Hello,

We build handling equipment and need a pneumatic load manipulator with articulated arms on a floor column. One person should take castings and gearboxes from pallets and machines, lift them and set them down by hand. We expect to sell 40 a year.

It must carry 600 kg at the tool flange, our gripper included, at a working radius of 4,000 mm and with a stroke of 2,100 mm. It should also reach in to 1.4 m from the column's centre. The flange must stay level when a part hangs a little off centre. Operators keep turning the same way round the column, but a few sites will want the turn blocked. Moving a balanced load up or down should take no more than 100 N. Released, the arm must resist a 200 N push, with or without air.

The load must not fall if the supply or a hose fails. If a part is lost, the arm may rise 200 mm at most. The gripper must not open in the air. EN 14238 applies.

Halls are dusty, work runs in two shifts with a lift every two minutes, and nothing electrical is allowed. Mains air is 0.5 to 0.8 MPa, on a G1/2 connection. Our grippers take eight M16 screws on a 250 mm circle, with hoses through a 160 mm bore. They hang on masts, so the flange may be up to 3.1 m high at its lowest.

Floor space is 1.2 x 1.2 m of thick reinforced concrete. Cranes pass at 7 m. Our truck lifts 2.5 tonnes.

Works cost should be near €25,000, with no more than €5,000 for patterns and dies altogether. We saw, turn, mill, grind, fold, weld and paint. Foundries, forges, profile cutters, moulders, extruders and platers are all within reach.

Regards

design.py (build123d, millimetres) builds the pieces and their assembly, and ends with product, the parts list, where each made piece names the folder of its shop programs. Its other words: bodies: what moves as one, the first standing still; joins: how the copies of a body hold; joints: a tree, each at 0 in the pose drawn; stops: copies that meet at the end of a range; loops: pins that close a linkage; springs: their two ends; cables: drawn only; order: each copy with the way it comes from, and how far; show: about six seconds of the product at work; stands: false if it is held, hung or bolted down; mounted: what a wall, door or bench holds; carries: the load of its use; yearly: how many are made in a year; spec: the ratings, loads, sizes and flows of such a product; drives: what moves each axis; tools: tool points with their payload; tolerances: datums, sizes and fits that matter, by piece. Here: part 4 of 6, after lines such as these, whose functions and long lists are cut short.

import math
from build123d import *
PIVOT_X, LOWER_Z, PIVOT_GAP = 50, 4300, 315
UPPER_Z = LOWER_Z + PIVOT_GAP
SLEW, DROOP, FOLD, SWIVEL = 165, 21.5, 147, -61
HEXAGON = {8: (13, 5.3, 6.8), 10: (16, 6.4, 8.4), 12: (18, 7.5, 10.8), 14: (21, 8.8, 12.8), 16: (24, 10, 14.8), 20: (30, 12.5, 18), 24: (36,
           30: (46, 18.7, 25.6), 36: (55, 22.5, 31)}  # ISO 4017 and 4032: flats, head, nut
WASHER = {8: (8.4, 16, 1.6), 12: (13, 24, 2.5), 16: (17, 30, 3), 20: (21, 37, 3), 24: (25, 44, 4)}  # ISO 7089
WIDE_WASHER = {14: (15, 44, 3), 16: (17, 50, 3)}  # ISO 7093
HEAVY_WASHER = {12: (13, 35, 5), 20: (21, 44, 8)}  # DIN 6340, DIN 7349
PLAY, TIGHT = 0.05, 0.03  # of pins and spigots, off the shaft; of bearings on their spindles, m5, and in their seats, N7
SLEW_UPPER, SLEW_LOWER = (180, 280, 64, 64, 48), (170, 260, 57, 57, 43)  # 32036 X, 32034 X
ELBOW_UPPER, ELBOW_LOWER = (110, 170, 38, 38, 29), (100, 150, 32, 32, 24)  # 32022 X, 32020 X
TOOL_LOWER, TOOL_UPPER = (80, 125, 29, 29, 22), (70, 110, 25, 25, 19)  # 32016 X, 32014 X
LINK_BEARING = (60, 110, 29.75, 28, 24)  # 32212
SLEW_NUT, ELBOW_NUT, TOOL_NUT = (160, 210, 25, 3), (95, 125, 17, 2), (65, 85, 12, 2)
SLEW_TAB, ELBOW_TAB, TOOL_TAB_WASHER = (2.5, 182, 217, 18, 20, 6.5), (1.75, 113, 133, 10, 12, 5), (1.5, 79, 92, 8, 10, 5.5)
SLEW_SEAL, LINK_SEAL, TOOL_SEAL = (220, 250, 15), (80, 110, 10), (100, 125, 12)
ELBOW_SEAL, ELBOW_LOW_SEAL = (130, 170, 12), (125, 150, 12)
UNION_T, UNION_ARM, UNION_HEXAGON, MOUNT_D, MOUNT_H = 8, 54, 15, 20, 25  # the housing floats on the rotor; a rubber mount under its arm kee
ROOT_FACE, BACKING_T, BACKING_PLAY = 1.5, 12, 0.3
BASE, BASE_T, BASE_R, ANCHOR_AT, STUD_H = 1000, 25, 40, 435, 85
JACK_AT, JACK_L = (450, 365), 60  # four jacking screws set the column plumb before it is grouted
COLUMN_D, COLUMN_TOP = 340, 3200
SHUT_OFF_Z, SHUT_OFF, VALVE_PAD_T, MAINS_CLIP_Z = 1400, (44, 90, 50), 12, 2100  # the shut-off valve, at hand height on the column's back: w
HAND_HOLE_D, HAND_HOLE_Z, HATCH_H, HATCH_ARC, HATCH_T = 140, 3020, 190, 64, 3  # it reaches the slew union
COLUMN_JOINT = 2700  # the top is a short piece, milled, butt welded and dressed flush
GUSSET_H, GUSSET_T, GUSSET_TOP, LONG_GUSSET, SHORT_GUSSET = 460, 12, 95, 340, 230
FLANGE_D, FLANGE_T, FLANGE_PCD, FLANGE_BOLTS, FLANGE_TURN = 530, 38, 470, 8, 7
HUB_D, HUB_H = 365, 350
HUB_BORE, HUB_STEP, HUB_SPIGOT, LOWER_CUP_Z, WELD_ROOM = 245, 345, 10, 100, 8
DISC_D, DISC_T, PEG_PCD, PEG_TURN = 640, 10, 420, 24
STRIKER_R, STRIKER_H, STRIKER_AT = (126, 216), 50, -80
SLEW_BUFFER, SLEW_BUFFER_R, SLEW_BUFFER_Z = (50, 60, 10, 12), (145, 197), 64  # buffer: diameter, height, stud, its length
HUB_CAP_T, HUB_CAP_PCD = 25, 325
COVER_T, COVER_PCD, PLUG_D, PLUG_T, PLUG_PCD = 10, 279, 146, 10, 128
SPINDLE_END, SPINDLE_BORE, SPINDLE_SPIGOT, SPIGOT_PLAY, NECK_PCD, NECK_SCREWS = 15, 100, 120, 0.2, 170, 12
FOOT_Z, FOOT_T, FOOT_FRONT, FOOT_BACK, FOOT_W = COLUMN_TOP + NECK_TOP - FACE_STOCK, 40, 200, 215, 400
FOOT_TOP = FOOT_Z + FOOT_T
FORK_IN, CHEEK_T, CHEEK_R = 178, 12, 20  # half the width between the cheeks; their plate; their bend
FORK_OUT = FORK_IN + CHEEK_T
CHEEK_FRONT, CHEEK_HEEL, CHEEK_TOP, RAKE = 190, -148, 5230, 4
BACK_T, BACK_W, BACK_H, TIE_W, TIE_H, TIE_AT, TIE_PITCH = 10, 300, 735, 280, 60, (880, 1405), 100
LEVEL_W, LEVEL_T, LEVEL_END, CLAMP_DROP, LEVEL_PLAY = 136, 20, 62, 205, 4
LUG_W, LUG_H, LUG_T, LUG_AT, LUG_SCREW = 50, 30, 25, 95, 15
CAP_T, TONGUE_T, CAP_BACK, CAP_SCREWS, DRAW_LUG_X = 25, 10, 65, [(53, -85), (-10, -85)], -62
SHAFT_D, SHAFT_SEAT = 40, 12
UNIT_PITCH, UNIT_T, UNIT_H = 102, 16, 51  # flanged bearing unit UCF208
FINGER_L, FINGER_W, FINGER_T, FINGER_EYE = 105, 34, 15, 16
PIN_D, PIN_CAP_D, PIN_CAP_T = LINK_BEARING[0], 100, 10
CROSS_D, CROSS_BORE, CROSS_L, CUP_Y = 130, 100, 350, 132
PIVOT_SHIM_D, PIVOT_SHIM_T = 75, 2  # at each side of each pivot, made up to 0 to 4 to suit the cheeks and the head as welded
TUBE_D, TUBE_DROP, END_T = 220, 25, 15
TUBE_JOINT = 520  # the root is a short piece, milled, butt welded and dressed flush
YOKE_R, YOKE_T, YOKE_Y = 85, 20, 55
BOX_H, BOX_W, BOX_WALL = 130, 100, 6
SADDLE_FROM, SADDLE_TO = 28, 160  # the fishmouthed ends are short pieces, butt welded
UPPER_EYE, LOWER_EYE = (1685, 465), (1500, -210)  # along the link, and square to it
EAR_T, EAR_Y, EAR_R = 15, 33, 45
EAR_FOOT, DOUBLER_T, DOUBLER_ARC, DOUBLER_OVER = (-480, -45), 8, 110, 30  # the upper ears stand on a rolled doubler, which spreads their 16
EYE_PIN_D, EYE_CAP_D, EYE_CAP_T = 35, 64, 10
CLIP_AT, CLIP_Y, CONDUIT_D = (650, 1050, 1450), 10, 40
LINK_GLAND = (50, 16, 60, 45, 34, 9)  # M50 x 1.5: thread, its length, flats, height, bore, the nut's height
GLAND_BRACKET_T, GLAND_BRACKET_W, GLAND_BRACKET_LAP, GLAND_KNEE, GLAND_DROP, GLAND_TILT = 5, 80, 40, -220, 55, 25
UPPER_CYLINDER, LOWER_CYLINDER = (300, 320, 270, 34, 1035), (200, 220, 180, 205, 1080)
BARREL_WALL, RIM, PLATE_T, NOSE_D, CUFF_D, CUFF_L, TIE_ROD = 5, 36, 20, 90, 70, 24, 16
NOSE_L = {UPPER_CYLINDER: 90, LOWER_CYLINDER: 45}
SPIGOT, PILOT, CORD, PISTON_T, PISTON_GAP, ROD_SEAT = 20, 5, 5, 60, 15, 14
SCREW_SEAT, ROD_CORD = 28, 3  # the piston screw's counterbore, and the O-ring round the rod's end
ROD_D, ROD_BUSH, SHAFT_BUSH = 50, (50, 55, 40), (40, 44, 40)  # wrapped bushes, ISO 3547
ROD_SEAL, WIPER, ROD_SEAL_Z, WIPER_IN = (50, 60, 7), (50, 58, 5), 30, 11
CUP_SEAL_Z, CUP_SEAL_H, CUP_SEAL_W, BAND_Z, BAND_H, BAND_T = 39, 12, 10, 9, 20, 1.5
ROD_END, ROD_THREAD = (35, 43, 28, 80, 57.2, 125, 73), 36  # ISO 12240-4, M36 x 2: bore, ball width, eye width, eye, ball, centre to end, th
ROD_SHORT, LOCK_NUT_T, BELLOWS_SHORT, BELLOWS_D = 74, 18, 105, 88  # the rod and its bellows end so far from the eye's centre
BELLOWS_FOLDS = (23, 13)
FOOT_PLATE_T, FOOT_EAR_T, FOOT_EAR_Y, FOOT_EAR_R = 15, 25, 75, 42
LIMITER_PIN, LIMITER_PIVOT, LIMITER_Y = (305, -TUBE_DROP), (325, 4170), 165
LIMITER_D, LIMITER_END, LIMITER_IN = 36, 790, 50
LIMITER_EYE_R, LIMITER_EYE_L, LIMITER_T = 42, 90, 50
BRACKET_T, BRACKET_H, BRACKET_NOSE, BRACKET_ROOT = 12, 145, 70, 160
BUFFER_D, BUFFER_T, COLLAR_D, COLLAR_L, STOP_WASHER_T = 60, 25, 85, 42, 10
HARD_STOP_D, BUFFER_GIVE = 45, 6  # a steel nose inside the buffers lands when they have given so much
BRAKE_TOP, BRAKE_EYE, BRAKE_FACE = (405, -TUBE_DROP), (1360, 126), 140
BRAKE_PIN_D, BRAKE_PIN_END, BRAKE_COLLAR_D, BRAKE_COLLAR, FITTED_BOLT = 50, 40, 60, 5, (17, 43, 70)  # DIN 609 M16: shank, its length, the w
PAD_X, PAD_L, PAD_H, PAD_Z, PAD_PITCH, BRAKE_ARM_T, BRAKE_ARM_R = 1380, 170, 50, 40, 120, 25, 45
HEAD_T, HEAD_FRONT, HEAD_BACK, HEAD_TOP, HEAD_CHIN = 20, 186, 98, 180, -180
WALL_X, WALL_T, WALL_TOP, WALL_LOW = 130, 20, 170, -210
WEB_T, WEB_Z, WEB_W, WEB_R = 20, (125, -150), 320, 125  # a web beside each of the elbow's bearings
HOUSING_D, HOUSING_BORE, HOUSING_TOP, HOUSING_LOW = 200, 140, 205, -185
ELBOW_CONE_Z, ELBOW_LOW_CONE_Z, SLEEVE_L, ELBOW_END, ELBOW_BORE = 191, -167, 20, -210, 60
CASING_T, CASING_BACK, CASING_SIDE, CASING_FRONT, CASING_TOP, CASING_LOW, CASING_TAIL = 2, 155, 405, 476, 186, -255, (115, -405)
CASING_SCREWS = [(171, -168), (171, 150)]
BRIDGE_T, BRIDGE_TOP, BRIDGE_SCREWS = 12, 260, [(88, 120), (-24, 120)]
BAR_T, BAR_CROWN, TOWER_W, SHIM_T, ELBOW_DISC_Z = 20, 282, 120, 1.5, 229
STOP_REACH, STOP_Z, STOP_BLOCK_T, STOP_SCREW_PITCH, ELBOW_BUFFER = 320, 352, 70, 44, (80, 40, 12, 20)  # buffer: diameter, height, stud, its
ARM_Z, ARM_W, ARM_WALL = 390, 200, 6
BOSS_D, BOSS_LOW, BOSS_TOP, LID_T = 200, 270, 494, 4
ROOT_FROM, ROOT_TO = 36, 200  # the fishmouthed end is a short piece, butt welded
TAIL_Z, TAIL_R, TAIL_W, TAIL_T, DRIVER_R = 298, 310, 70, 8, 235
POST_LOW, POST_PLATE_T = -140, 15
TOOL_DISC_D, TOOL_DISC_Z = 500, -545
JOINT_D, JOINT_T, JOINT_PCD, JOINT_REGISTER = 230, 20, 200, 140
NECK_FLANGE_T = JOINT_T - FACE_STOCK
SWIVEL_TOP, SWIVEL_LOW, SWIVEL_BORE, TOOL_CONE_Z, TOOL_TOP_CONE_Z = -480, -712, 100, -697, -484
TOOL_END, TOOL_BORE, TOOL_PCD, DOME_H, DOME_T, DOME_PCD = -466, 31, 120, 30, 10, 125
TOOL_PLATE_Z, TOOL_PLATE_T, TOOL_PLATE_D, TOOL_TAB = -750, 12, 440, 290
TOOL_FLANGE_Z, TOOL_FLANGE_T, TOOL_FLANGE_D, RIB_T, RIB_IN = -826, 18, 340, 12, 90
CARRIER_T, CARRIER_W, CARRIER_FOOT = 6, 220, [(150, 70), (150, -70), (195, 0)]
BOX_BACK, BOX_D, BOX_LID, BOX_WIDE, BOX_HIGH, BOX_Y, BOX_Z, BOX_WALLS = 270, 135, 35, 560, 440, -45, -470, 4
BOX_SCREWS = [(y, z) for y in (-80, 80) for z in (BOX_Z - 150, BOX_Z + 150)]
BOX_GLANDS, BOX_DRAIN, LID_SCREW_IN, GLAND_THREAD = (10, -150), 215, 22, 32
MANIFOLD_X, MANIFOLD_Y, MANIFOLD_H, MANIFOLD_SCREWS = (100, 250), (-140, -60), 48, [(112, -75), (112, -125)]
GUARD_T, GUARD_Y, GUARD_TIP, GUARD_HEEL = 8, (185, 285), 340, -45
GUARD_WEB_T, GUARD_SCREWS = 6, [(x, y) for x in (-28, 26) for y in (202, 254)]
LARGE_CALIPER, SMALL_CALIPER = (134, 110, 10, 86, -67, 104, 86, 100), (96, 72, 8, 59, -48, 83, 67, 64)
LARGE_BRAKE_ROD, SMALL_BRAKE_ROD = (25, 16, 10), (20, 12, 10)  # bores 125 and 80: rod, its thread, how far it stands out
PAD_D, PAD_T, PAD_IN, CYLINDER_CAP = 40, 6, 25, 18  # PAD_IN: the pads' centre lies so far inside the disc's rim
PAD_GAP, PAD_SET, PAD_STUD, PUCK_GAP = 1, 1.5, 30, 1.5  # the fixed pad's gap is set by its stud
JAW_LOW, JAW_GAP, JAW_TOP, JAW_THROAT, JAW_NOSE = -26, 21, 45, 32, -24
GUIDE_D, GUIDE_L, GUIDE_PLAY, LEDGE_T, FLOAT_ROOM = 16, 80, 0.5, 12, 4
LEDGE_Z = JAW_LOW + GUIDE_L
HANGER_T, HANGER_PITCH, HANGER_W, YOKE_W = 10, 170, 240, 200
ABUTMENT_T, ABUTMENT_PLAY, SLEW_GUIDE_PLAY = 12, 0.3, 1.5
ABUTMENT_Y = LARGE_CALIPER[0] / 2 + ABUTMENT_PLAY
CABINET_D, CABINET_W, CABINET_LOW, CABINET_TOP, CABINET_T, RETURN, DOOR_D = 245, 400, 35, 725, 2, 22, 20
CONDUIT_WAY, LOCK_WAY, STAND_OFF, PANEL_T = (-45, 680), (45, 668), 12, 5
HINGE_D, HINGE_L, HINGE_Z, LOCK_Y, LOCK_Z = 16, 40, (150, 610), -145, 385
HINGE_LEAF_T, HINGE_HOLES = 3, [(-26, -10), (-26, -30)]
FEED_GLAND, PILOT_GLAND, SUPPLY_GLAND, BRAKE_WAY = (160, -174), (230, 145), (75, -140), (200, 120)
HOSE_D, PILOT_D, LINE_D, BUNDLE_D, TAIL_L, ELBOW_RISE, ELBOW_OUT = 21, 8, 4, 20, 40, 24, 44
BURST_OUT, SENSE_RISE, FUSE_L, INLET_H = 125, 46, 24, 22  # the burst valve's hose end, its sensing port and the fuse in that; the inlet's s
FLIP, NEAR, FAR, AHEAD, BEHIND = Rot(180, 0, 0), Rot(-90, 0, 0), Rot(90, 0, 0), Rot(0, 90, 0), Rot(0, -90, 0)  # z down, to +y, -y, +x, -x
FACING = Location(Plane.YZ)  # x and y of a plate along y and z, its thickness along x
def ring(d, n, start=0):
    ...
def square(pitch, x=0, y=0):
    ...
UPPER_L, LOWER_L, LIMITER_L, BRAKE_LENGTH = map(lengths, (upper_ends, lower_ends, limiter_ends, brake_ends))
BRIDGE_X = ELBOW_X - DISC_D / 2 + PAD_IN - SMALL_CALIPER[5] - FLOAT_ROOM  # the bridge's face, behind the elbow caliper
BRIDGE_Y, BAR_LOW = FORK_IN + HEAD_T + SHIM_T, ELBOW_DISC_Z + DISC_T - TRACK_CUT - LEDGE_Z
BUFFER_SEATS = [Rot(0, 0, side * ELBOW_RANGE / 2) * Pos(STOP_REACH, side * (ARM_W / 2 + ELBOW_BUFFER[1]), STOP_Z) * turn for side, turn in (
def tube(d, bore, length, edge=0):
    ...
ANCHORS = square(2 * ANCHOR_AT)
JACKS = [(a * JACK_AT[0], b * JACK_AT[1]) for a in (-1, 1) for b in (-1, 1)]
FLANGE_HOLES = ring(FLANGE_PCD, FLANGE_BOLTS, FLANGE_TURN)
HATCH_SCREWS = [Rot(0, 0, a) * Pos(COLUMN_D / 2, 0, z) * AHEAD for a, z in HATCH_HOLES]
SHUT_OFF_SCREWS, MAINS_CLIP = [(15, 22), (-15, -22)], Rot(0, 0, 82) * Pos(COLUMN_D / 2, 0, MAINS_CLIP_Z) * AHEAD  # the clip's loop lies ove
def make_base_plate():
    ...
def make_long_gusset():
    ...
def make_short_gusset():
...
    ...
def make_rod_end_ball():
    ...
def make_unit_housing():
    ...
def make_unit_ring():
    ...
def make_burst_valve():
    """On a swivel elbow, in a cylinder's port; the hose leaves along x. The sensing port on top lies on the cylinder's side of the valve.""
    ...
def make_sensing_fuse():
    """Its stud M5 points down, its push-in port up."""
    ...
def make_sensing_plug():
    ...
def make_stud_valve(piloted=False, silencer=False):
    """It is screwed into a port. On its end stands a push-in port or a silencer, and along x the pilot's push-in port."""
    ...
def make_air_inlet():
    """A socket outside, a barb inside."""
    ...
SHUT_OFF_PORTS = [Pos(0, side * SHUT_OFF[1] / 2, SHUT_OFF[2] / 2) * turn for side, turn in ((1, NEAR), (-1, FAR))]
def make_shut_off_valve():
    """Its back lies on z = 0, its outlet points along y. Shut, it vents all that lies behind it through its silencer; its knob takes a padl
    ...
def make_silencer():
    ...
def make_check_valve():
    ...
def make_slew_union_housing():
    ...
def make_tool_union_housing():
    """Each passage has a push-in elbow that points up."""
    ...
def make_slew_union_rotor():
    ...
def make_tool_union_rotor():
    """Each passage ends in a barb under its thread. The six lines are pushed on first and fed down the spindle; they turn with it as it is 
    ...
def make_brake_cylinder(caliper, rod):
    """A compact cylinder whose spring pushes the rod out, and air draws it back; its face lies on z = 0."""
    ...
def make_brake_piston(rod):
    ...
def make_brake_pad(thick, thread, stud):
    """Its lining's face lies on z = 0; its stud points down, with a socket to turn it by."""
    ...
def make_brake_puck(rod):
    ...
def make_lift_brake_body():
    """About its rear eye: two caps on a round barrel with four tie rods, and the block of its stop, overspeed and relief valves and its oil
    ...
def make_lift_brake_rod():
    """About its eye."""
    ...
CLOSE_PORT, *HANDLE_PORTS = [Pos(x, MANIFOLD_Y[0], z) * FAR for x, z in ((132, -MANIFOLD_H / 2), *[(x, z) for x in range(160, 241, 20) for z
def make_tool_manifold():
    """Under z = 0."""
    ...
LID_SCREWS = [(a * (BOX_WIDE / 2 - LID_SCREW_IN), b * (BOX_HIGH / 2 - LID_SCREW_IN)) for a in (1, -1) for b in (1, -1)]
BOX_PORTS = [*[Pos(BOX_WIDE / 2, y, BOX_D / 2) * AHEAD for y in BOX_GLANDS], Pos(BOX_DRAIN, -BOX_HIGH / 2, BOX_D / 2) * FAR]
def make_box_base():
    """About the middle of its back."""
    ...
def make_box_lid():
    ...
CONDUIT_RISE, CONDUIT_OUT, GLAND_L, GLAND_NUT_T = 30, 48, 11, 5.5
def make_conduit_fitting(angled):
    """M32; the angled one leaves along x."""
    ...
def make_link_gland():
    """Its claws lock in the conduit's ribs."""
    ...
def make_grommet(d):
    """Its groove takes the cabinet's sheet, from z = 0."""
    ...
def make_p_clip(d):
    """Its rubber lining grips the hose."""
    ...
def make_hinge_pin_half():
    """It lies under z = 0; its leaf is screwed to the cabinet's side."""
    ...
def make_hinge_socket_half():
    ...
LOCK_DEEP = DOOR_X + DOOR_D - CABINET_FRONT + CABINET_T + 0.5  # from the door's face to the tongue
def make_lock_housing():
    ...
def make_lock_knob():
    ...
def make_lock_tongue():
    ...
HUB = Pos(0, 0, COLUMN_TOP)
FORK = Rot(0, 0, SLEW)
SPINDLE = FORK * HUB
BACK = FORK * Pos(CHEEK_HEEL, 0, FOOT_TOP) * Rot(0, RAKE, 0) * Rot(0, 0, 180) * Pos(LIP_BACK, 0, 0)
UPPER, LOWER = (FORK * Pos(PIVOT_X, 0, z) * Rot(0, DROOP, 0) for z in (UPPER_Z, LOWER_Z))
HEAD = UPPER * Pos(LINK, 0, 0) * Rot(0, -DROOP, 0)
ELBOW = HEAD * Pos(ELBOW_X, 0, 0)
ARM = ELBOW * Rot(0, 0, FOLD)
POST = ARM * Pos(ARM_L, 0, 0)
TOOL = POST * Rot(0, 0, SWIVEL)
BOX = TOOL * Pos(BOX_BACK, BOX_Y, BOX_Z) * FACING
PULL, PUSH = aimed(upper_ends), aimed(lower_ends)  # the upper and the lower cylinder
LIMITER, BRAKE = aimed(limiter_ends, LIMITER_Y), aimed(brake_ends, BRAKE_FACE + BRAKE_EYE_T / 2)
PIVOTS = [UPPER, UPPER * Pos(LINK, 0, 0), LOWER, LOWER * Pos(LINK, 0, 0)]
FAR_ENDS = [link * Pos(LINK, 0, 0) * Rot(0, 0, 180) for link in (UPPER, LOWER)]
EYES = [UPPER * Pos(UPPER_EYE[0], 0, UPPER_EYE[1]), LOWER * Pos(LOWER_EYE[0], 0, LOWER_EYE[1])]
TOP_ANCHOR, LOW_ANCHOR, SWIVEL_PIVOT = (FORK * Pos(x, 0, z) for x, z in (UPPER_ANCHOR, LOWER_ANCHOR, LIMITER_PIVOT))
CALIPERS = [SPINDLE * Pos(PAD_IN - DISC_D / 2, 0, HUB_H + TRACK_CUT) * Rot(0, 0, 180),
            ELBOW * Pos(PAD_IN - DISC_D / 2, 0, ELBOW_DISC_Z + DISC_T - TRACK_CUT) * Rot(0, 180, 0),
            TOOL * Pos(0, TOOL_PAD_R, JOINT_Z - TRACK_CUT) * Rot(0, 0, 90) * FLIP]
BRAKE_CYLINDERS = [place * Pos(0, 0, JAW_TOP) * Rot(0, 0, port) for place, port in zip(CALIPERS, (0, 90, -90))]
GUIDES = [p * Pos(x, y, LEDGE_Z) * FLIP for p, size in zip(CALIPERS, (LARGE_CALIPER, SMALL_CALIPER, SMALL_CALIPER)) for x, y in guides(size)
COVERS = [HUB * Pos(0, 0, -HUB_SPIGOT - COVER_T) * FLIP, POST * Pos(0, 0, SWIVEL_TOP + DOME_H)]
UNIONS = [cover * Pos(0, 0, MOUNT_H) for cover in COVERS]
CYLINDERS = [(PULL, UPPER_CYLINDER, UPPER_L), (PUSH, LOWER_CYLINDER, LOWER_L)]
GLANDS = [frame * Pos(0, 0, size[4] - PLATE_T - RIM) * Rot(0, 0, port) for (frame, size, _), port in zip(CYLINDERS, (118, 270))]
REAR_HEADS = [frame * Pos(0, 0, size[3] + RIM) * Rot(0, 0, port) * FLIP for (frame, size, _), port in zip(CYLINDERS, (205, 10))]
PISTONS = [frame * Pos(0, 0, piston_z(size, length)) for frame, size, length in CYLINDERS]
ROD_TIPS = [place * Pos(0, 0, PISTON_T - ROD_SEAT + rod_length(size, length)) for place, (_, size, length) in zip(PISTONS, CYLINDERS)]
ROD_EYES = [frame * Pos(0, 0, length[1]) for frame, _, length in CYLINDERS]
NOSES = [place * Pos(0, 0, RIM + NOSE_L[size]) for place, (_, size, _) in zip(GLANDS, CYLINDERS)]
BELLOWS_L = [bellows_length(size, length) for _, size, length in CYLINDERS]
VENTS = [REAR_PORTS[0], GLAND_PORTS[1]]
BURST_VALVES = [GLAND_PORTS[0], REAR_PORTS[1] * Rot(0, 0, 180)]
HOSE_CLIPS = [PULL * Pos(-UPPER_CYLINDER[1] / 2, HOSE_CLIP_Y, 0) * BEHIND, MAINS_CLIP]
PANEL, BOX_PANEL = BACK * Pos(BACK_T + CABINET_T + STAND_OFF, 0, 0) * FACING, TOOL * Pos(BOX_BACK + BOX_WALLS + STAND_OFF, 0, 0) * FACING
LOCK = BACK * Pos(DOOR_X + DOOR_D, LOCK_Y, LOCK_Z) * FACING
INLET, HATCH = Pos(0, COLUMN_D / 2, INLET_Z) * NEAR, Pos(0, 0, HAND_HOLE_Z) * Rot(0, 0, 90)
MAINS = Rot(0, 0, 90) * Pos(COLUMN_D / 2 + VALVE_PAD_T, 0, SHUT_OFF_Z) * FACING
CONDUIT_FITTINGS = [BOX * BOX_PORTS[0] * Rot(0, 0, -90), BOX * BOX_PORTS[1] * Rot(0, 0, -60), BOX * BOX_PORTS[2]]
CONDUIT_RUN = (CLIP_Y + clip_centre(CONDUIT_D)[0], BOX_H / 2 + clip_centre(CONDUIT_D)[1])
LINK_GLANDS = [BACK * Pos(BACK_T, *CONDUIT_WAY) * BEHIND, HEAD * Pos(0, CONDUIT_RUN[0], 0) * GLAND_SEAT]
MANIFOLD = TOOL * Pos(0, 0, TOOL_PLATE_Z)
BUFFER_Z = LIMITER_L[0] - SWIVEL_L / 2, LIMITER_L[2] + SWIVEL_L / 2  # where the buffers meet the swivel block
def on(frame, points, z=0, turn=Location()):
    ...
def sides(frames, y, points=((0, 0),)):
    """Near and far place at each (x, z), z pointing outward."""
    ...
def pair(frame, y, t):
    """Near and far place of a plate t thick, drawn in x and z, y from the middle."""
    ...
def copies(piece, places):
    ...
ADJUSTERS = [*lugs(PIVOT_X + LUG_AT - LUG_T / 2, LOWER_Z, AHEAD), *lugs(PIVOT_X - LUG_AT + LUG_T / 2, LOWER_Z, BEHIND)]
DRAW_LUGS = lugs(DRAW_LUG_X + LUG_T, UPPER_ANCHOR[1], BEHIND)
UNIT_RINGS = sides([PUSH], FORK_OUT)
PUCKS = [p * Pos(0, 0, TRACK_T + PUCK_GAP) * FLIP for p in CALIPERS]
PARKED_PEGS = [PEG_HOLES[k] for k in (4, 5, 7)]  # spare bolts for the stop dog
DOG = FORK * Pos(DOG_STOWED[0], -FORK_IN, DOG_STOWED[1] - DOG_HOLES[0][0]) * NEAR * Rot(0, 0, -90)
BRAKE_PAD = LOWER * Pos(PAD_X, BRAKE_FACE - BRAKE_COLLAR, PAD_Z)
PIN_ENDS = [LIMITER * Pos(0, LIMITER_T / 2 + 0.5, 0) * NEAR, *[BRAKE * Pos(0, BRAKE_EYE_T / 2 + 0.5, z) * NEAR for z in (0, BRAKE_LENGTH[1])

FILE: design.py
STRIKER = SPINDLE * Pos(0, 0, HUB_H) * Rot(0, 0, STRIKER_AT)
TAB_WASHERS = [SPINDLE * Pos(0, 0, LOWER_CONE_Z) * FLIP, ARM * Pos(0, 0, ELBOW_LOW_CONE_Z - SLEEVE_L) * FLIP, TOOL * Pos(0, 0, TOOL_TOP_CONE_Z)]

if __name__ == "__main__":
    assembly = Compound(children=[
        Location() * make_base_plate(),  # Base plate-1
        Pos(0, 0, BASE_T) * make_column_tube(),  # Column tube-1

        Pos(0, 0, COLUMN_JOINT - BACKING_T / 2) * make_column_backing(),  # Column backing-1
        Pos(0, 0, COLUMN_JOINT) * make_column_head(),  # Column head-1
        HUB * Pos(0, 0, -FLANGE_T) * make_column_flange(),  # Column flange-1
        *copies(make_long_gusset(), [Rot(0, 0, a) * Pos(COLUMN_D / 2, GUSSET_T / 2, BASE_T) * FAR for a in range(45, 360, 90)]),  # Long gusset
        *copies(make_short_gusset(), [Rot(0, 0, a) * Pos(COLUMN_D / 2, GUSSET_T / 2, BASE_T) * FAR for a in range(0, 360, 90)]),  # Short gusset
        *copies(make_stud(24, STUD_H), on(Location(), ANCHORS, STUD_H)),  # Anchor stud
        *copies(make_washer(24), on(Location(), ANCHORS, BASE_T)),  # Anchor washer
        *copies(make_nut(24), on(Location(), ANCHORS, BASE_T + WASHER[24][2])),  # Anchor nut
        *copies(make_bolt(20, JACK_L), on(Location(), JACKS, JACK_L)),  # Jacking screw
        *copies(make_nut(20), on(Location(), JACKS, BASE_T)),  # Jacking nut
        INLET * make_air_inlet(),  # Air inlet-1
        MAINS * Pos(0, 0, -VALVE_PAD_T) * make_valve_pad(),  # Valve pad-1
        MAINS * make_shut_off_valve(),  # Shut-off valve-1
        *copies(make_cap_screw(6, 60), on(MAINS, SHUT_OFF_SCREWS, SHUT_OFF[2])),  # Shut-off screw
        MAINS * SHUT_OFF_PORTS[1] * make_check_valve(),  # Non-return valve-1
        HATCH * make_column_hatch(),  # Column hatch-1
        *copies(make_cap_screw(6, 12), [HATCH * p * Pos(0, 0, HATCH_T) for p in HATCH_SCREWS]),  # Hatch screw

        HUB * make_hub(),  # Hub-1
        HUB * make_hub_flange(),  # Hub flange-1
        *copies(make_bolt(20, 110), on(HUB, FLANGE_HOLES, FLANGE_T)),  # Flange bolt
        *copies(make_washer(20), on(HUB, FLANGE_HOLES, -FLANGE_T, FLIP)),  # Flange washer
        *copies(make_nut(20), on(HUB, FLANGE_HOLES, -FLANGE_T - WASHER[20][2], FLIP)),  # Flange nut
        HUB * Pos(0, 0, UPPER_CUP_Z) * make_cup(SLEW_UPPER),  # Slew upper cup-1
        HUB * Pos(0, 0, UPPER_CUP_Z) * make_cone(SLEW_UPPER),  # Slew upper cone-1
        HUB * Pos(0, 0, LOWER_CUP_Z) * FLIP * make_cup(SLEW_LOWER),  # Slew lower cup-1
        HUB * Pos(0, 0, LOWER_CUP_Z) * FLIP * make_cone(SLEW_LOWER),  # Slew lower cone-1
        HUB * Pos(0, 0, HUB_H) * make_slew_brake_disc(),  # Slew brake disc-1
        HUB * Pos(0, 0, HUB_H + DISC_T) * make_hub_cap(),  # Hub cap-1
        *copies(make_sunk_screw(12, 55), on(HUB, HUB_CAP_HOLES, HUB_H + DISC_T + HUB_CAP_T)),  # Hub cap screw
        HUB * Pos(0, 0, HUB_H + DISC_T + HUB_CAP_T) * FLIP * make_shaft_seal(SLEW_SEAL),  # Slew seal-1
        *copies(make_bolt(16, 50), on(HUB, PARKED_PEGS, HUB_H + DISC_T)),  # Parked stop bolt
        *copies(make_nut(16), on(HUB, PARKED_PEGS, HUB_H, FLIP)),  # Parked stop nut
        COVERS[0] * Pos(0, 0, -COVER_T) * make_hub_cover(),  # Hub cover-1
        *copies(make_cap_screw(8, 20), on(COVERS[0], COVER_HOLES)),  # Hub cover screw
        SPINDLE * make_slew_spindle(),  # Slew spindle-1
        TAB_WASHERS[0] * make_tab_washer(SLEW_NUT, SLEW_TAB),  # Slew tab washer-1
        SPINDLE * Pos(0, 0, LOWER_CONE_Z - SLEW_TAB[0] - SLEW_NUT[2]) * make_ring_nut(SLEW_NUT),  # Slew ring nut-1
        SPINDLE * Pos(0, 0, SPINDLE_END - PLUG_T) * make_spindle_plug(),  # Spindle plug-1
        *copies(make_cap_screw(8, 20), on(SPINDLE, PLUG_HOLES, SPINDLE_END - PLUG_T, FLIP)),  # Plug screw
        UNIONS[0] * make_slew_union_housing(),  # Slew union housing-1
        UNIONS[0] * make_slew_union_rotor(),  # Slew union rotor-1
        *copies(make_rubber_mount(), [cover * Pos(UNION_ARM, 0, 0) for cover in COVERS]),  # Union mount
        *copies(make_cap_screw(6, 16), [union * Pos(UNION_ARM, 0, UNION_T) for union in UNIONS]),  # Union screw

        FORK * Pos(0, 0, FOOT_Z) * make_fork_foot(),  # Fork foot-1
        *copies(make_cap_screw(20, 70), on(FORK, NECK_HOLES, FOOT_TOP)),  # Foot screw
        FORK * Pos(0, FORK_OUT, FOOT_TOP) * FAR * make_near_cheek(),  # Near cheek-1
        FORK * Pos(0, -FORK_OUT, FOOT_TOP) * FAR * make_far_cheek(),  # Far cheek-1
        BACK * FACING * make_back_plate(),  # Back plate-1
        *copies(make_back_tie(), [BACK * Pos(0, 0, z) * FACING for z in TIE_AT]),  # Back tie
        FORK * Pos(CHEEK_FRONT - 2 * BACK_T - 2, 0, FOOT_TOP) * FACING * make_front_tie(),  # Front tie-1
        FORK * Pos(FOOT_FRONT, FINGER_T / 2, FOOT_Z) * FAR * make_stop_finger(),  # Stop finger-1
        STRIKER * make_slew_striker(),  # Slew striker-1
        *copies(make_buffer(SLEW_BUFFER), [STRIKER * seat for seat in SLEW_SEATS]),  # Slew buffer
        DOG * make_stop_dog(),  # Stop dog-1
        *copies(make_bolt(16, 50), on(DOG, DOG_HOLES, -CHEEK_T, FLIP)),  # Stop dog bolt
        *copies(make_levelling_lug(), ADJUSTERS),  # Levelling lug
        *copies(make_bolt(16, 60), [p * Pos(0, LUG_SCREW, 60 - LUG_AT + LUG_T / 2 + LEVEL_W / 2) for p in ADJUSTERS]),  # Levelling screw
        *copies(make_nut(16), [p * Pos(0, LUG_SCREW, LUG_T) for p in ADJUSTERS]),  # Levelling nut
        *copies(make_levelling_plate(), pair(FORK * Pos(PIVOT_X, 0, UPPER_Z), FORK_OUT, LEVEL_T)),  # Levelling plate
        *copies(make_washer(16, WIDE_WASHER), sides([FORK], FORK_OUT + LEVEL_T, [(PIVOT_X, UPPER_Z - CLAMP_DROP)])),  # Clamp washer
        *copies(make_bolt(16, 55), sides([FORK], FORK_OUT + LEVEL_T + 3, [(PIVOT_X, UPPER_Z - CLAMP_DROP)])),  # Clamp bolt
        *copies(make_nut(16), [p * FLIP for p in sides([FORK], FORK_IN, [(PIVOT_X, UPPER_Z - CLAMP_DROP)])]),  # Clamp nut
        *copies(make_draw_lug(), DRAW_LUGS),  # Draw lug
        *copies(make_cap_screw(16, 65), [p * Pos(0, CAP_T / 2, LUG_T) for p in DRAW_LUGS]),  # Draw screw
        TOP_ANCHOR * Pos(0, FORK_OUT + CAP_T, 0) * FAR * make_near_anchor_cap(),  # Near anchor cap-1
        TOP_ANCHOR * Pos(0, -FORK_OUT - CAP_T, 0) * FAR * make_far_anchor_cap(),  # Far anchor cap-1
        *copies(make_washer(12, HEAVY_WASHER), sides([TOP_ANCHOR], FORK_OUT + TONGUE_T, CAP_SCREWS)),  # Anchor cap washer
        *copies(make_bolt(12, 30), sides([TOP_ANCHOR], FORK_OUT + TONGUE_T + HEAVY_WASHER[12][2], CAP_SCREWS)),  # Anchor cap bolt with thread lock
        TOP_ANCHOR * NEAR * make_upper_shaft(),  # Upper shaft-1
        *copies(make_trunnion_spacer(), sides([TOP_ANCHOR], UPPER_CYLINDER[1] / 2 + 0.5)),  # Trunnion spacer
        *copies(make_unit_housing(), sides([LOW_ANCHOR], FORK_OUT)),  # Bearing unit housing
        *copies(make_unit_ring(), UNIT_RINGS),  # Bearing unit ring
        *copies(make_set_screw(8, 8), [p * Pos((SHAFT_D - PLAY) / 2 + 8, 0, UNIT_H - 8) * AHEAD for p in UNIT_RINGS]),  # Bearing unit set screw
        *copies(make_washer(14, WIDE_WASHER), sides([LOW_ANCHOR], FORK_OUT + UNIT_T, square(UNIT_PITCH))),  # Bearing unit washer
        *copies(make_bolt(14, 50), sides([LOW_ANCHOR], FORK_OUT + UNIT_T + 3, square(UNIT_PITCH))),  # Bearing unit bolt
        *copies(make_nut(14), [p * FLIP for p in sides([LOW_ANCHOR], FORK_IN, square(UNIT_PITCH))]),  # Bearing unit nut

        *copies(make_cross_tube(), [p * NEAR for p in PIVOTS]),  # Cross tube
        UPPER * Pos(0, 0, -TUBE_DROP) * AHEAD * make_upper_link_root(),  # Upper link root-1
        UPPER * Pos(TUBE_JOINT - BACKING_T / 2, 0, -TUBE_DROP) * FACING * make_upper_link_backing(),  # Upper link backing-1
        UPPER * Pos(0, 0, -TUBE_DROP) * make_upper_link_tube(),  # Upper link tube-1
        *copies(make_tube_end(), [p * Pos(CROSS_D / 2, 0, -TUBE_DROP) * FACING for p in (UPPER, FAR_ENDS[0])]),  # Tube end
        *copies(make_yoke_plate(), pair(UPPER, YOKE_Y, YOKE_T) + pair(FAR_ENDS[0], YOKE_Y, YOKE_T)),  # Yoke plate
        UPPER * Pos(UPPER_EYE[0] + sum(EAR_FOOT) / 2, 0, -TUBE_DROP) * BEHIND * make_ear_doubler(),  # Ear doubler-1
        *copies(make_upper_ear(), pair(EYES[0], EAR_Y, EAR_T)),  # Upper ear
        UPPER * Pos(LIMITER_PIN[0], 0, LIMITER_PIN[1]) * NEAR * make_limiter_pin(),  # Limiter pin-1
        UPPER * Pos(BRAKE_TOP[0], 0, BRAKE_TOP[1]) * NEAR * make_brake_pin(),  # Brake pin-1
        LOWER * make_lower_link_tube(),  # Lower link tube-1
        *copies(make_link_saddle(), [LOWER, FAR_ENDS[1]]),  # Link saddle
        *copies(make_lower_link_backing(), [p * Pos(SADDLE_TO - BACKING_T / 2, 0, 0) * FACING for p in (LOWER, FAR_ENDS[1])]),  # Lower link backing
        *copies(make_lower_ear(), pair(EYES[1], EAR_Y, EAR_T)),  # Lower ear
        BRAKE_PAD * Pos(0, -BRAKE_ARM_T, 0) * FAR * make_brake_block(),  # Brake block-1
        BRAKE_PAD * FAR * make_brake_arm(),  # Brake arm-1
        LOWER * Pos(BRAKE_EYE[0], BRAKE_FACE - BRAKE_COLLAR, BRAKE_EYE[1]) * NEAR * make_brake_stud(),  # Brake stud-1
        *copies(make_fitted_bolt(), on(BRAKE_PAD * NEAR, ring(PAD_PITCH, 2))),  # Brake arm bolt
        *copies(make_p_clip(CONDUIT_D), [LOWER * Pos(x, CLIP_Y, BOX_H / 2) for x in CLIP_AT]),  # Conduit clip
        *copies(make_cap_screw(6, 10), [LOWER * Pos(x, CLIP_Y, BOX_H / 2 + 3) for x in CLIP_AT] + [p * Pos(0, 0, 3) for p in HOSE_CLIPS]),  # Clip screw with thread lock
        *copies(make_cup(LINK_BEARING), sides(PIVOTS, CUP_Y)),  # Link cup
        *copies(make_cone(LINK_BEARING), sides(PIVOTS, CUP_Y)),  # Link cone
        *copies(make_cone_sleeve(), [p * Pos(0, -CONE_Y, 0) * NEAR for p in PIVOTS]),  # Cone sleeve
        *copies(make_shaft_seal(LINK_SEAL), [p * FLIP for p in sides(PIVOTS, CROSS_L / 2)]),  # Link seal
        *copies(make_bearing_spacer(), sides(PIVOTS, CUP_Y + LINK_BEARING[2])),  # Bearing spacer
        *copies(tube(PIVOT_SHIM_D, PIN_D + 0.2, PIVOT_SHIM_T), sides(PIVOTS, FORK_IN - PIVOT_SHIM_T)),  # Pivot shim
        *copies(make_fork_pin(), [p * NEAR for p in PIVOTS[::2]]),  # Fork pin
        *copies(make_head_pin(), [p * NEAR for p in PIVOTS[1::2]]),  # Head pin
        *copies(make_pin_cap(), sides(PIVOTS[::2], FORK_OUT + LEVEL_T) + sides(PIVOTS[1::2], FORK_IN + HEAD_T)),  # Pin cap
        *copies(make_sunk_screw(16, 40), sides(PIVOTS[::2], FORK_OUT + LEVEL_T + PIN_CAP_T) + sides(PIVOTS[1::2], FORK_IN + HEAD_T + PIN_CAP_T)),  # Pin cap screw

        PULL * make_trunnion_block(),  # Trunnion block-1
        *copies(make_p_clip(HOSE_D), HOSE_CLIPS),  # Hose clip
        *copies(make_bush(SHAFT_BUSH), sides([PULL], UPPER_CYLINDER[1] / 2 - SHAFT_BUSH[2])),  # Trunnion bush
        REAR_HEADS[0] * make_upper_rear_head(),  # Upper rear head-1
        PULL * Pos(0, 0, UPPER_CYLINDER[3] + RIM) * make_upper_barrel(),  # Upper barrel-1
        GLANDS[0] * make_upper_gland(),  # Upper gland-1
        PULL * Pos(0, 0, UPPER_CYLINDER[4] - PLATE_T) * make_upper_front_plate(),  # Upper front plate-1
        *copies(make_upper_tie_rod(), on(PULL, square(UPPER_CYLINDER[2]), UPPER_TIES[0] - TIE_OVER)),  # Upper tie rod
        *copies(make_o_ring(UPPER_CYLINDER), [p * Pos(0, 0, -SPIGOT / 2) for p in (REAR_HEADS[0], GLANDS[0])]),  # Upper O-ring
        PISTONS[0] * make_upper_piston(),  # Upper piston-1
        PISTONS[0] * Pos(0, 0, CUP_SEAL_Z + 0.5) * make_cup_seal(piston_seal(UPPER_CYLINDER)),  # Upper piston seal-1
        PISTONS[0] * Pos(0, 0, BAND_Z + 0.2) * make_guide_band(UPPER_CYLINDER),  # Upper guide band-1
        PISTONS[0] * Pos(0, 0, PISTON_T - ROD_SEAT) * make_upper_piston_rod(),  # Upper piston rod-1
        NOSES[0] * make_bellows(BELLOWS_L[0], BELLOWS_FOLDS[0]),  # Upper bellows-1
        PUSH * Pos(0, 0, LOWER_TIES[0]) * make_cylinder_foot_plate(),  # Cylinder foot plate-1
        *copies(make_cylinder_foot_ear(), pair(PUSH, FOOT_EAR_Y, FOOT_EAR_T)),  # Cylinder foot ear
        *copies(make_set_screw(10, 25), [PUSH * Pos(0, side * (FOOT_EAR_Y + FOOT_EAR_T / 2), -(SHAFT_D - PLAY) / 2 - 25) * FLIP for side in (1, -1)]),  # Foot ear set screw
        PUSH * NEAR * make_lower_shaft(),  # Lower shaft-1
        REAR_HEADS[1] * make_lower_rear_head(),  # Lower rear head-1
        PUSH * Pos(0, 0, LOWER_CYLINDER[3] + RIM) * make_lower_barrel(),  # Lower barrel-1
        GLANDS[1] * make_lower_gland(),  # Lower gland-1
        PUSH * Pos(0, 0, LOWER_CYLINDER[4] - PLATE_T) * make_lower_front_plate(),  # Lower front plate-1
        *copies(make_lower_tie_rod(), on(PUSH, square(LOWER_CYLINDER[2]), LOWER_TIES[0] - TIE_OVER)),  # Lower tie rod
        *copies(make_o_ring(LOWER_CYLINDER), [p * Pos(0, 0, -SPIGOT / 2) for p in (REAR_HEADS[1], GLANDS[1])]),  # Lower O-ring
        PISTONS[1] * make_lower_piston(),  # Lower piston-1
        PISTONS[1] * Pos(0, 0, CUP_SEAL_Z + CUP_SEAL_H + 0.5) * FLIP * make_cup_seal(piston_seal(LOWER_CYLINDER)),  # Lower piston seal-1
        PISTONS[1] * Pos(0, 0, BAND_Z + 0.2) * make_guide_band(LOWER_CYLINDER),  # Lower guide band-1
        PISTONS[1] * Pos(0, 0, PISTON_T - ROD_SEAT) * make_lower_piston_rod(),  # Lower piston rod-1
        NOSES[1] * make_bellows(BELLOWS_L[1], BELLOWS_FOLDS[1]),  # Lower bellows-1
        *copies(make_washer(TIE_ROD), [p for (frame, size, _), span in zip(CYLINDERS, (UPPER_TIES, LOWER_TIES))
                                       for p in on(frame, square(size[2]), span[0], FLIP) + on(frame, square(size[2]), span[1])]),  # Tie rod washer
        *copies(make_nut(TIE_ROD), [p for (frame, size, _), span in zip(CYLINDERS, (UPPER_TIES, LOWER_TIES))
                                    for p in on(frame, square(size[2]), span[0] - 3, FLIP) + on(frame, square(size[2]), span[1] + 3)]),  # Tie rod nut
        *copies(make_bush(ROD_BUSH), [p * Pos(0, 0, -SPIGOT) for p in GLANDS]),  # Rod bush
        *copies(make_cup_seal(ROD_SEAL), [p * Pos(0, 0, ROD_SEAL_Z + ROD_SEAL[2] + 0.5) * FLIP for p in GLANDS]),  # Rod seal
        *copies(make_cup_seal(WIPER), [p * Pos(0, 0, CUFF_L - WIPER_IN) for p in NOSES]),  # Rod wiper
        *copies(make_rod_o_ring(), [p * Pos(0, 0, PISTON_T - ROD_SEAT / 2) for p in PISTONS]),  # Rod O-ring
        *copies(make_washer(20, HEAVY_WASHER), [p * Pos(0, 0, SCREW_SEAT) * FLIP for p in PISTONS]),  # Piston washer
        *copies(make_cap_screw(20, 55), [p * Pos(0, 0, SCREW_SEAT - HEAVY_WASHER[20][2]) * FLIP for p in PISTONS]),  # Piston screw
        *copies(make_hose_clip(ROD_D - PLAY + 5), [f * Pos(0, 0, size[4] - PLATE_T + NOSE_L[size] + long - 16) for (f, size, _), long in zip(CYLINDERS, BELLOWS_L)]),  # Rod clip
        *copies(make_nut(ROD_THREAD, LOCK_NUT_T), ROD_TIPS),  # Rod end nut
        *copies(make_rod_end_body(), ROD_EYES),  # Rod end body
        *copies(make_rod_end_ball(), ROD_EYES),  # Rod end ball
        *copies(make_eye_spacer(), sides(EYES, ROD_END[1] / 2)),  # Eye spacer
        *copies(make_eye_pin(), [p * NEAR for p in EYES]),  # Eye pin
        *copies(make_eye_cap(), sides(EYES, EAR_Y + EAR_T) + PIN_ENDS),  # Eye cap
        *copies(make_sunk_screw(12, 25), sides(EYES, EAR_Y + EAR_T + EYE_CAP_T) + [p * Pos(0, 0, EYE_CAP_T) for p in PIN_ENDS]),  # Eye cap screw
        *copies(make_silencer(), VENTS),  # Vent silencer
        *copies(make_burst_valve(), BURST_VALVES),  # Burst valve
        BURST_VALVES[0] * Pos(0, 0, SENSE_RISE) * make_sensing_fuse(),  # Sensing fuse-1
        BURST_VALVES[1] * Pos(0, 0, SENSE_RISE) * make_sensing_plug(),  # Sensing plug-1

        LIMITER * NEAR * make_limiter_eye(),  # Limiter eye-1
        LIMITER * Pos(0, -ROD_BUSH[2] / 2, 0) * NEAR * make_bush(ROD_BUSH),  # Limiter bush-1
        LIMITER * Pos(0, 0, LIMITER_END) * make_stud(LIMITER_D, LIMITER_END - LIMITER_IN),  # Limiter rod-1
        *copies(make_nut(LIMITER_D), [LIMITER * Pos(0, 0, z) for z in (LIMITER_EYE_L, *[BUFFER_Z[1] + 2 * BUFFER_T + STOP_WASHER_T + k * HEXAGON[36][2] for k in (0, 1)])]),  # Limiter nut
        LIMITER * Pos(0, 0, BUFFER_Z[0] - BUFFER_T - COLLAR_L) * make_limiter_collar(),  # Limiter collar-1
        LIMITER * Pos(LIMITER_D / 2 + 16, 0, BUFFER_Z[0] - BUFFER_T - COLLAR_L + 15) * AHEAD * make_set_screw(8, 16),  # Collar set screw-1
        *copies(tube(BUFFER_D, HARD_STOP_D - 0.5, BUFFER_T, 1), [LIMITER * Pos(0, 0, z) for z in (BUFFER_Z[0] - BUFFER_T, BUFFER_Z[1], BUFFER_Z[1] + BUFFER_T)]),  # Limiter buffer
        LIMITER * Pos(0, 0, BUFFER_Z[1] + 2 * BUFFER_T) * make_stop_sleeve(),  # Stop sleeve-1
        LIMITER * Pos(0, 0, LIMITER_L[1]) * make_swivel_block(),  # Swivel block-1
        SWIVEL_PIVOT * Pos(0, FORK_OUT + BRACKET_T, 0) * FAR * make_limiter_bracket(),  # Limiter bracket-1
        SWIVEL_PIVOT * Pos(0, FORK_OUT, 0) * FAR * make_limiter_anchorage(),  # Limiter anchorage-1
        SWIVEL_PIVOT * Pos(0, FORK_OUT - LIMITER_T, 0) * FAR * make_limiter_keeper(),  # Limiter keeper-1
        *copies(make_cap_screw(16, 35), on(SWIVEL_PIVOT * Pos(0, FORK_OUT - LIMITER_T, 0) * FAR, KEEPER_HOLES, BRACKET_T)),  # Keeper screw
        BRAKE * make_lift_brake_body(),  # Lift brake body-1
        BRAKE * Pos(0, 0, BRAKE_LENGTH[1]) * make_lift_brake_rod(),  # Lift brake rod-1

        *copies(make_head_plate(), pair(HEAD, FORK_IN, HEAD_T)),  # Head plate
        HEAD * Pos(WALL_X, 0, 0) * FACING * make_head_wall(),  # Head wall-1
        HEAD * Pos(0, CONDUIT_RUN[0], 0) * make_gland_bracket(),  # Gland bracket-1
        *copies(make_link_gland(), LINK_GLANDS),  # Link gland

        *copies(make_nut(LINK_GLAND[0], LINK_GLAND[5], LINK_GLAND[2]), [p * Pos(0, 0, -t) * FLIP for p, t in zip(LINK_GLANDS, (CABINET_T, GLAND_BRACKET_T))]),  # Link gland nut
        *copies(make_head_web(), [ELBOW * Pos(0, 0, z) for z in WEB_Z]),  # Head web
        ELBOW * make_elbow_housing(),  # Elbow housing-1
        ELBOW * Pos(0, 0, ELBOW_CUP_Z) * make_cup(ELBOW_UPPER),  # Elbow upper cup-1
        ELBOW * Pos(0, 0, ELBOW_CUP_Z) * make_cone(ELBOW_UPPER),  # Elbow upper cone-1
        ELBOW * Pos(0, 0, ELBOW_LOW_CUP_Z) * FLIP * make_cup(ELBOW_LOWER),  # Elbow lower cup-1
        ELBOW * Pos(0, 0, ELBOW_LOW_CUP_Z) * FLIP * make_cone(ELBOW_LOWER),  # Elbow lower cone-1
        ELBOW * Pos(0, 0, HOUSING_TOP) * FLIP * make_shaft_seal(ELBOW_SEAL),  # Elbow upper seal-1
        ELBOW * Pos(0, 0, HOUSING_LOW) * make_shaft_seal(ELBOW_LOW_SEAL),  # Elbow lower seal-1
        HEAD * make_casing(),  # Casing-1
        *copies(make_clinch_nut(), [p * FLIP for p in sides([HEAD], FORK_IN - CASING_T, CASING_SCREWS)]),  # Casing nut
        *copies(make_cap_screw(6, 30), sides([HEAD], FORK_IN + HEAD_T, CASING_SCREWS)),  # Casing screw
        *copies(make_bridge_shim(), pair(HEAD, FORK_IN + HEAD_T, SHIM_T)),  # Bridge shim
        *copies(make_bridge_plate(), pair(HEAD, BRIDGE_Y, BRIDGE_T)),  # Bridge plate
        HEAD * Pos(BRIDGE_X - BAR_T, 0, 0) * FACING * make_bridge_bar(),  # Bridge bar-1
        *copies(make_bolt(16, 30), sides([HEAD], BRIDGE_Y + BRIDGE_T, BRIDGE_SCREWS)),  # Bridge bolt with thread lock
        ELBOW * make_stop_block(),  # Stop block-1
        *copies(make_cap_screw(16, 45), [HEAD * Pos(BRIDGE_X - BAR_T, y, z) * BEHIND for y, z in STOP_SCREWS]),  # Stop block screw
        *copies(make_buffer(ELBOW_BUFFER), [ELBOW * seat for seat in BUFFER_SEATS]),  # Stop buffer

        ARM * make_elbow_spindle(),  # Elbow spindle-1
        ARM * Pos(0, 0, ELBOW_LOW_CONE_Z - SLEEVE_L) * make_seal_sleeve(),  # Seal sleeve-1
        TAB_WASHERS[1] * make_tab_washer(ELBOW_NUT, ELBOW_TAB),  # Elbow tab washer-1
        ARM * Pos(0, 0, ELBOW_LOW_CONE_Z - SLEEVE_L - ELBOW_TAB[0] - ELBOW_NUT[2]) * make_ring_nut(ELBOW_NUT),  # Elbow ring nut-1
        ARM * Pos(0, 0, ELBOW_DISC_Z) * make_elbow_brake_disc(),  # Elbow brake disc-1
        *copies(make_cap_screw(16, 65), on(ARM, BOSS_HOLES, ELBOW_DISC_Z, FLIP)),  # Boss screw
        ARM * make_arm_boss(),  # Arm boss-1
        ARM * Pos(0, 0, BOSS_TOP) * make_boss_lid(),  # Boss lid-1
        *copies(make_cap_screw(6, 12), on(ARM, LID_HOLES, BOSS_TOP + LID_T)),  # Boss lid screw
        ARM * Pos(0, 0, TAIL_Z) * make_tail_plate(),  # Tail plate-1
        ARM * Pos(-DRIVER_R, 0, ELBOW_DISC_Z + DISC_T) * make_driver_sleeve(),  # Driver sleeve-1
        ARM * Pos(-DRIVER_R, 0, TAIL_Z + TAIL_T) * make_bolt(10, 80),  # Driver bolt-1
        ARM * Pos(0, 0, ARM_Z) * make_arm_saddle(),  # Arm saddle-1
        ARM * Pos(ROOT_TO - BACKING_T / 2, 0, ARM_Z) * FACING * make_arm_backing(),  # Arm backing-1
        POST * Pos(0, 0, ARM_Z) * make_arm_beam(),  # Arm beam-1
        POST * Pos(0, 0, ARM_Z) * BEHIND * FLIP * make_drop_post(),  # Drop post-1
        POST * Pos(0, 0, POST_LOW - POST_PLATE_T) * make_post_plate(),  # Post plate-1
        POST * Pos(0, 0, JOINT_Z + NECK_FLANGE_T) * make_neck_tube(),  # Neck tube-1
        POST * Pos(0, 0, JOINT_Z) * make_neck_flange(),  # Neck flange-1

        POST * Pos(0, 0, TOOL_DISC_Z) * make_tool_brake_disc(),  # Tool brake disc-1
        POST * make_swivel_housing(),  # Swivel housing-1
        *copies(make_cap_screw(12, 45), on(POST, JOINT_HOLES, TOOL_DISC_Z - JOINT_T, FLIP)),  # Swivel housing screw
        POST * Pos(0, 0, TOOL_TOP_CUP_Z) * make_cup(TOOL_UPPER),  # Tool upper cup-1
        POST * Pos(0, 0, TOOL_TOP_CUP_Z) * make_cone(TOOL_UPPER),  # Tool upper cone-1
        POST * Pos(0, 0, TOOL_CUP_Z) * FLIP * make_cup(TOOL_LOWER),  # Tool lower cup-1
        POST * Pos(0, 0, TOOL_CUP_Z) * FLIP * make_cone(TOOL_LOWER),  # Tool lower cone-1
        POST * Pos(0, 0, SWIVEL_LOW) * make_shaft_seal(TOOL_SEAL),  # Tool seal-1
        POST * Pos(0, 0, SWIVEL_TOP) * make_swivel_dome(),  # Swivel dome-1
        *copies(make_cap_screw(6, 40), on(POST, DOME_HOLES, SWIVEL_TOP + DOME_H)),  # Dome screw
        UNIONS[1] * make_tool_union_housing(),  # Tool union housing-1
        UNIONS[1] * Rot(0, 0, SWIVEL) * make_tool_union_rotor(),  # Tool union rotor-1
        TOOL * make_tool_spindle(),  # Tool spindle-1
        TAB_WASHERS[2] * make_tab_washer(TOOL_NUT, TOOL_TAB_WASHER),  # Tool tab washer-1
        TOOL * Pos(0, 0, TOOL_TOP_CONE_Z + TOOL_TAB_WASHER[0] + TOOL_NUT[2]) * FLIP * make_ring_nut(TOOL_NUT),  # Tool ring nut-1
        TOOL * Pos(0, 0, TOOL_PLATE_Z) * make_tool_plate(),  # Tool plate-1
        *copies(make_cap_screw(16, 35), on(TOOL, TOOL_HOLES, TOOL_PLATE_Z, FLIP)),  # Tool plate screw with thread lock
        *copies(make_tool_rib(), [TOOL * Rot(0, 0, a) * Pos(0, RIB_T / 2, TOOL_FLANGE_Z + TOOL_FLANGE_T) * FAR for a in range(0, 360, 90)]),  # Tool rib
        TOOL * Pos(0, 0, TOOL_FLANGE_Z) * make_tool_flange(),  # Tool flange-1
        MANIFOLD * make_tool_manifold(),  # Tool manifold-1
        MANIFOLD * CLOSE_PORT * make_stud_valve(piloted=True),  # Gripper check valve-1
        *copies(make_cap_screw(8, 25), on(TOOL, MANIFOLD_SCREWS, TOOL_TOP)),  # Manifold screw
        TOOL * Pos(0, 0, TOOL_TOP) * make_caliper_guard(),  # Caliper guard-1
        TOOL * Pos(0, GUARD_WEB_Y + GUARD_WEB_T, TOOL_TOP) * FAR * make_guard_web(),  # Guard web-1
        *copies(make_bolt(10, 20), on(TOOL, GUARD_SCREWS, TOOL_TOP + GUARD_T)),  # Guard bolt
        TOOL * Pos(0, 0, TOOL_TOP) * make_box_carrier(),  # Box carrier-1
        *copies(make_bolt(10, 16), on(TOOL, CARRIER_FOOT, TOOL_TOP + CARRIER_T)),  # Carrier bolt
        BOX * make_box_base(),  # Control box-1
        BOX * Pos(0, 0, BOX_D) * make_box_lid(),  # Control box lid-1
        *copies(make_cap_screw(8, 35), on(BOX, LID_SCREWS, BOX_D + 15)),  # Box lid screw
        BOX_PANEL * make_box_panel(),  # Box panel-1
        *copies(make_cap_screw(8, 40), on(BOX_PANEL, BOX_SCREWS, PANEL_T)),  # Box panel screw
        *copies(make_lock_nut(), on(BOX_PANEL, BOX_SCREWS, -STAND_OFF - BOX_WALLS - CARRIER_T, FLIP)),  # Box panel nut
        *copies(make_conduit_fitting(True), CONDUIT_FITTINGS[:2]),  # Conduit elbow
        CONDUIT_FITTINGS[2] * make_conduit_fitting(False),  # Conduit gland-1
        *copies(make_nut(GLAND_THREAD, GLAND_NUT_T, 36), [BOX * p * Pos(0, 0, -BOX_WALLS) * FLIP for p in BOX_PORTS]),  # Conduit nut

        CALIPERS[0] * make_slew_caliper_body(),  # Slew caliper body-1
        *copies(make_small_caliper_body(), CALIPERS[1:]),  # Small caliper body
        BRAKE_CYLINDERS[0] * make_brake_cylinder(LARGE_CALIPER, LARGE_BRAKE_ROD),  # Slew brake cylinder-1
        BRAKE_CYLINDERS[0] * make_brake_piston(LARGE_BRAKE_ROD),  # Slew brake piston-1
        *copies(make_brake_cylinder(SMALL_CALIPER, SMALL_BRAKE_ROD), BRAKE_CYLINDERS[1:]),  # Small brake cylinder
        *copies(make_brake_piston(SMALL_BRAKE_ROD), BRAKE_CYLINDERS[1:]),  # Small brake piston
        *copies(make_cap_screw(10, 90), on(CALIPERS[0], square(LARGE_CALIPER[1]), JAW_TOP + LARGE_CALIPER[3] - LARGE_CALIPER[2] - 1)),  # Slew cylinder screw
        *copies(make_cap_screw(8, 65), [q for p in CALIPERS[1:] for q in on(p, square(SMALL_CALIPER[1]), JAW_TOP + SMALL_CALIPER[3] - SMALL_CALIPER[2] - 1)]),  # Small cylinder screw
        PUCKS[0] * make_brake_puck(LARGE_BRAKE_ROD),  # Slew brake puck-1
        *copies(make_brake_puck(SMALL_BRAKE_ROD), PUCKS[1:]),  # Small brake puck
        *copies(make_brake_pad(PAD_T, 16, PAD_STUD), [p * Pos(0, 0, -PAD_GAP) for p in CALIPERS]),  # Brake pad
        *copies(make_nut(16, 8), [p * Pos(0, 0, JAW_LOW) * FLIP for p in CALIPERS]),  # Pad lock nut
        SPINDLE * Pos(-FOOT_BACK - HANGER_T, 0, HUB_H) * FACING * make_caliper_hanger(),  # Caliper hanger-1
        CALIPERS[0] * Pos(0, 0, LEDGE_Z) * make_caliper_yoke(),  # Caliper yoke-1
        *copies(make_caliper_abutment(), pair(CALIPERS[0], ABUTMENT_Y, ABUTMENT_T)),  # Caliper abutment
        *copies(make_caliper_ledge(), [p * Pos(0, 0, LEDGE_Z) for p in CALIPERS[1:]]),  # Caliper ledge
        *copies(make_shoulder_screw(GUIDE_L), GUIDES),  # Caliper guide screw
        *copies(make_caliper_spring(), GUIDES),  # Caliper spring
        *copies(make_bolt(12, 30), [FORK * Pos(-FOOT_BACK - HANGER_T, side * HANGER_PITCH / 2, FOOT_Z + FOOT_T / 2) * BEHIND for side in (1, -1)]),  # Hanger bolt

        BACK * make_cabinet_shell(),  # Cabinet shell-1
        BACK * Pos(0, 0, CABINET_TOP - CABINET_T) * make_cabinet_roof(),  # Cabinet roof-1
        BACK * Pos(0, 0, CABINET_LOW) * make_cabinet_floor(),  # Cabinet floor-1
        BACK * Pos(*FEED_GLAND, CABINET_TOP - CABINET_T) * make_grommet(HOSE_D),  # Hose grommet-1
        *copies(make_grommet(PILOT_D), on(BACK, [PILOT_GLAND, SUPPLY_GLAND], CABINET_TOP - CABINET_T) + [BACK * Pos(*BRAKE_WAY, CABINET_LOW), BACK * Pos(BACK_T, *LOCK_WAY) * AHEAD]),  # Pilot grommet
        *copies(make_grommet(LINE_D), on(BACK, LINE_GLANDS, CABINET_TOP - CABINET_T)),  # Line grommet
        BACK * Pos(DOOR_X + DOOR_D, 0, (CABINET_TOP + CABINET_LOW) / 2) * FACING * make_cabinet_door(),  # Cabinet door-1
        *copies(make_hinge_pin_half(), [BACK * Pos(*HINGE_AXIS, z) for z in HINGE_Z]),  # Hinge pin half
        *copies(make_hinge_socket_half(), [BACK * Pos(*HINGE_AXIS, z) for z in HINGE_Z]),  # Hinge socket half
        *copies(make_cap_screw(6, 10), [BACK * p * Pos(0, 0, HINGE_LEAF_T) for p in HINGE_SCREWS]),  # Hinge screw
        *copies(make_clinch_nut(), [BACK * p * Pos(0, 0, -CABINET_T) * FLIP for p in HINGE_SCREWS]),  # Hinge nut
        LOCK * make_lock_housing(),  # Lock housing-1
        LOCK * make_lock_knob(),  # Lock knob-1
        LOCK * Pos(0, 0, -CABINET_T) * FLIP * make_nut(22, 4, 27),  # Lock nut-1
        LOCK * Pos(0, 0, -LOCK_DEEP - 4) * make_lock_tongue(),  # Lock tongue-1
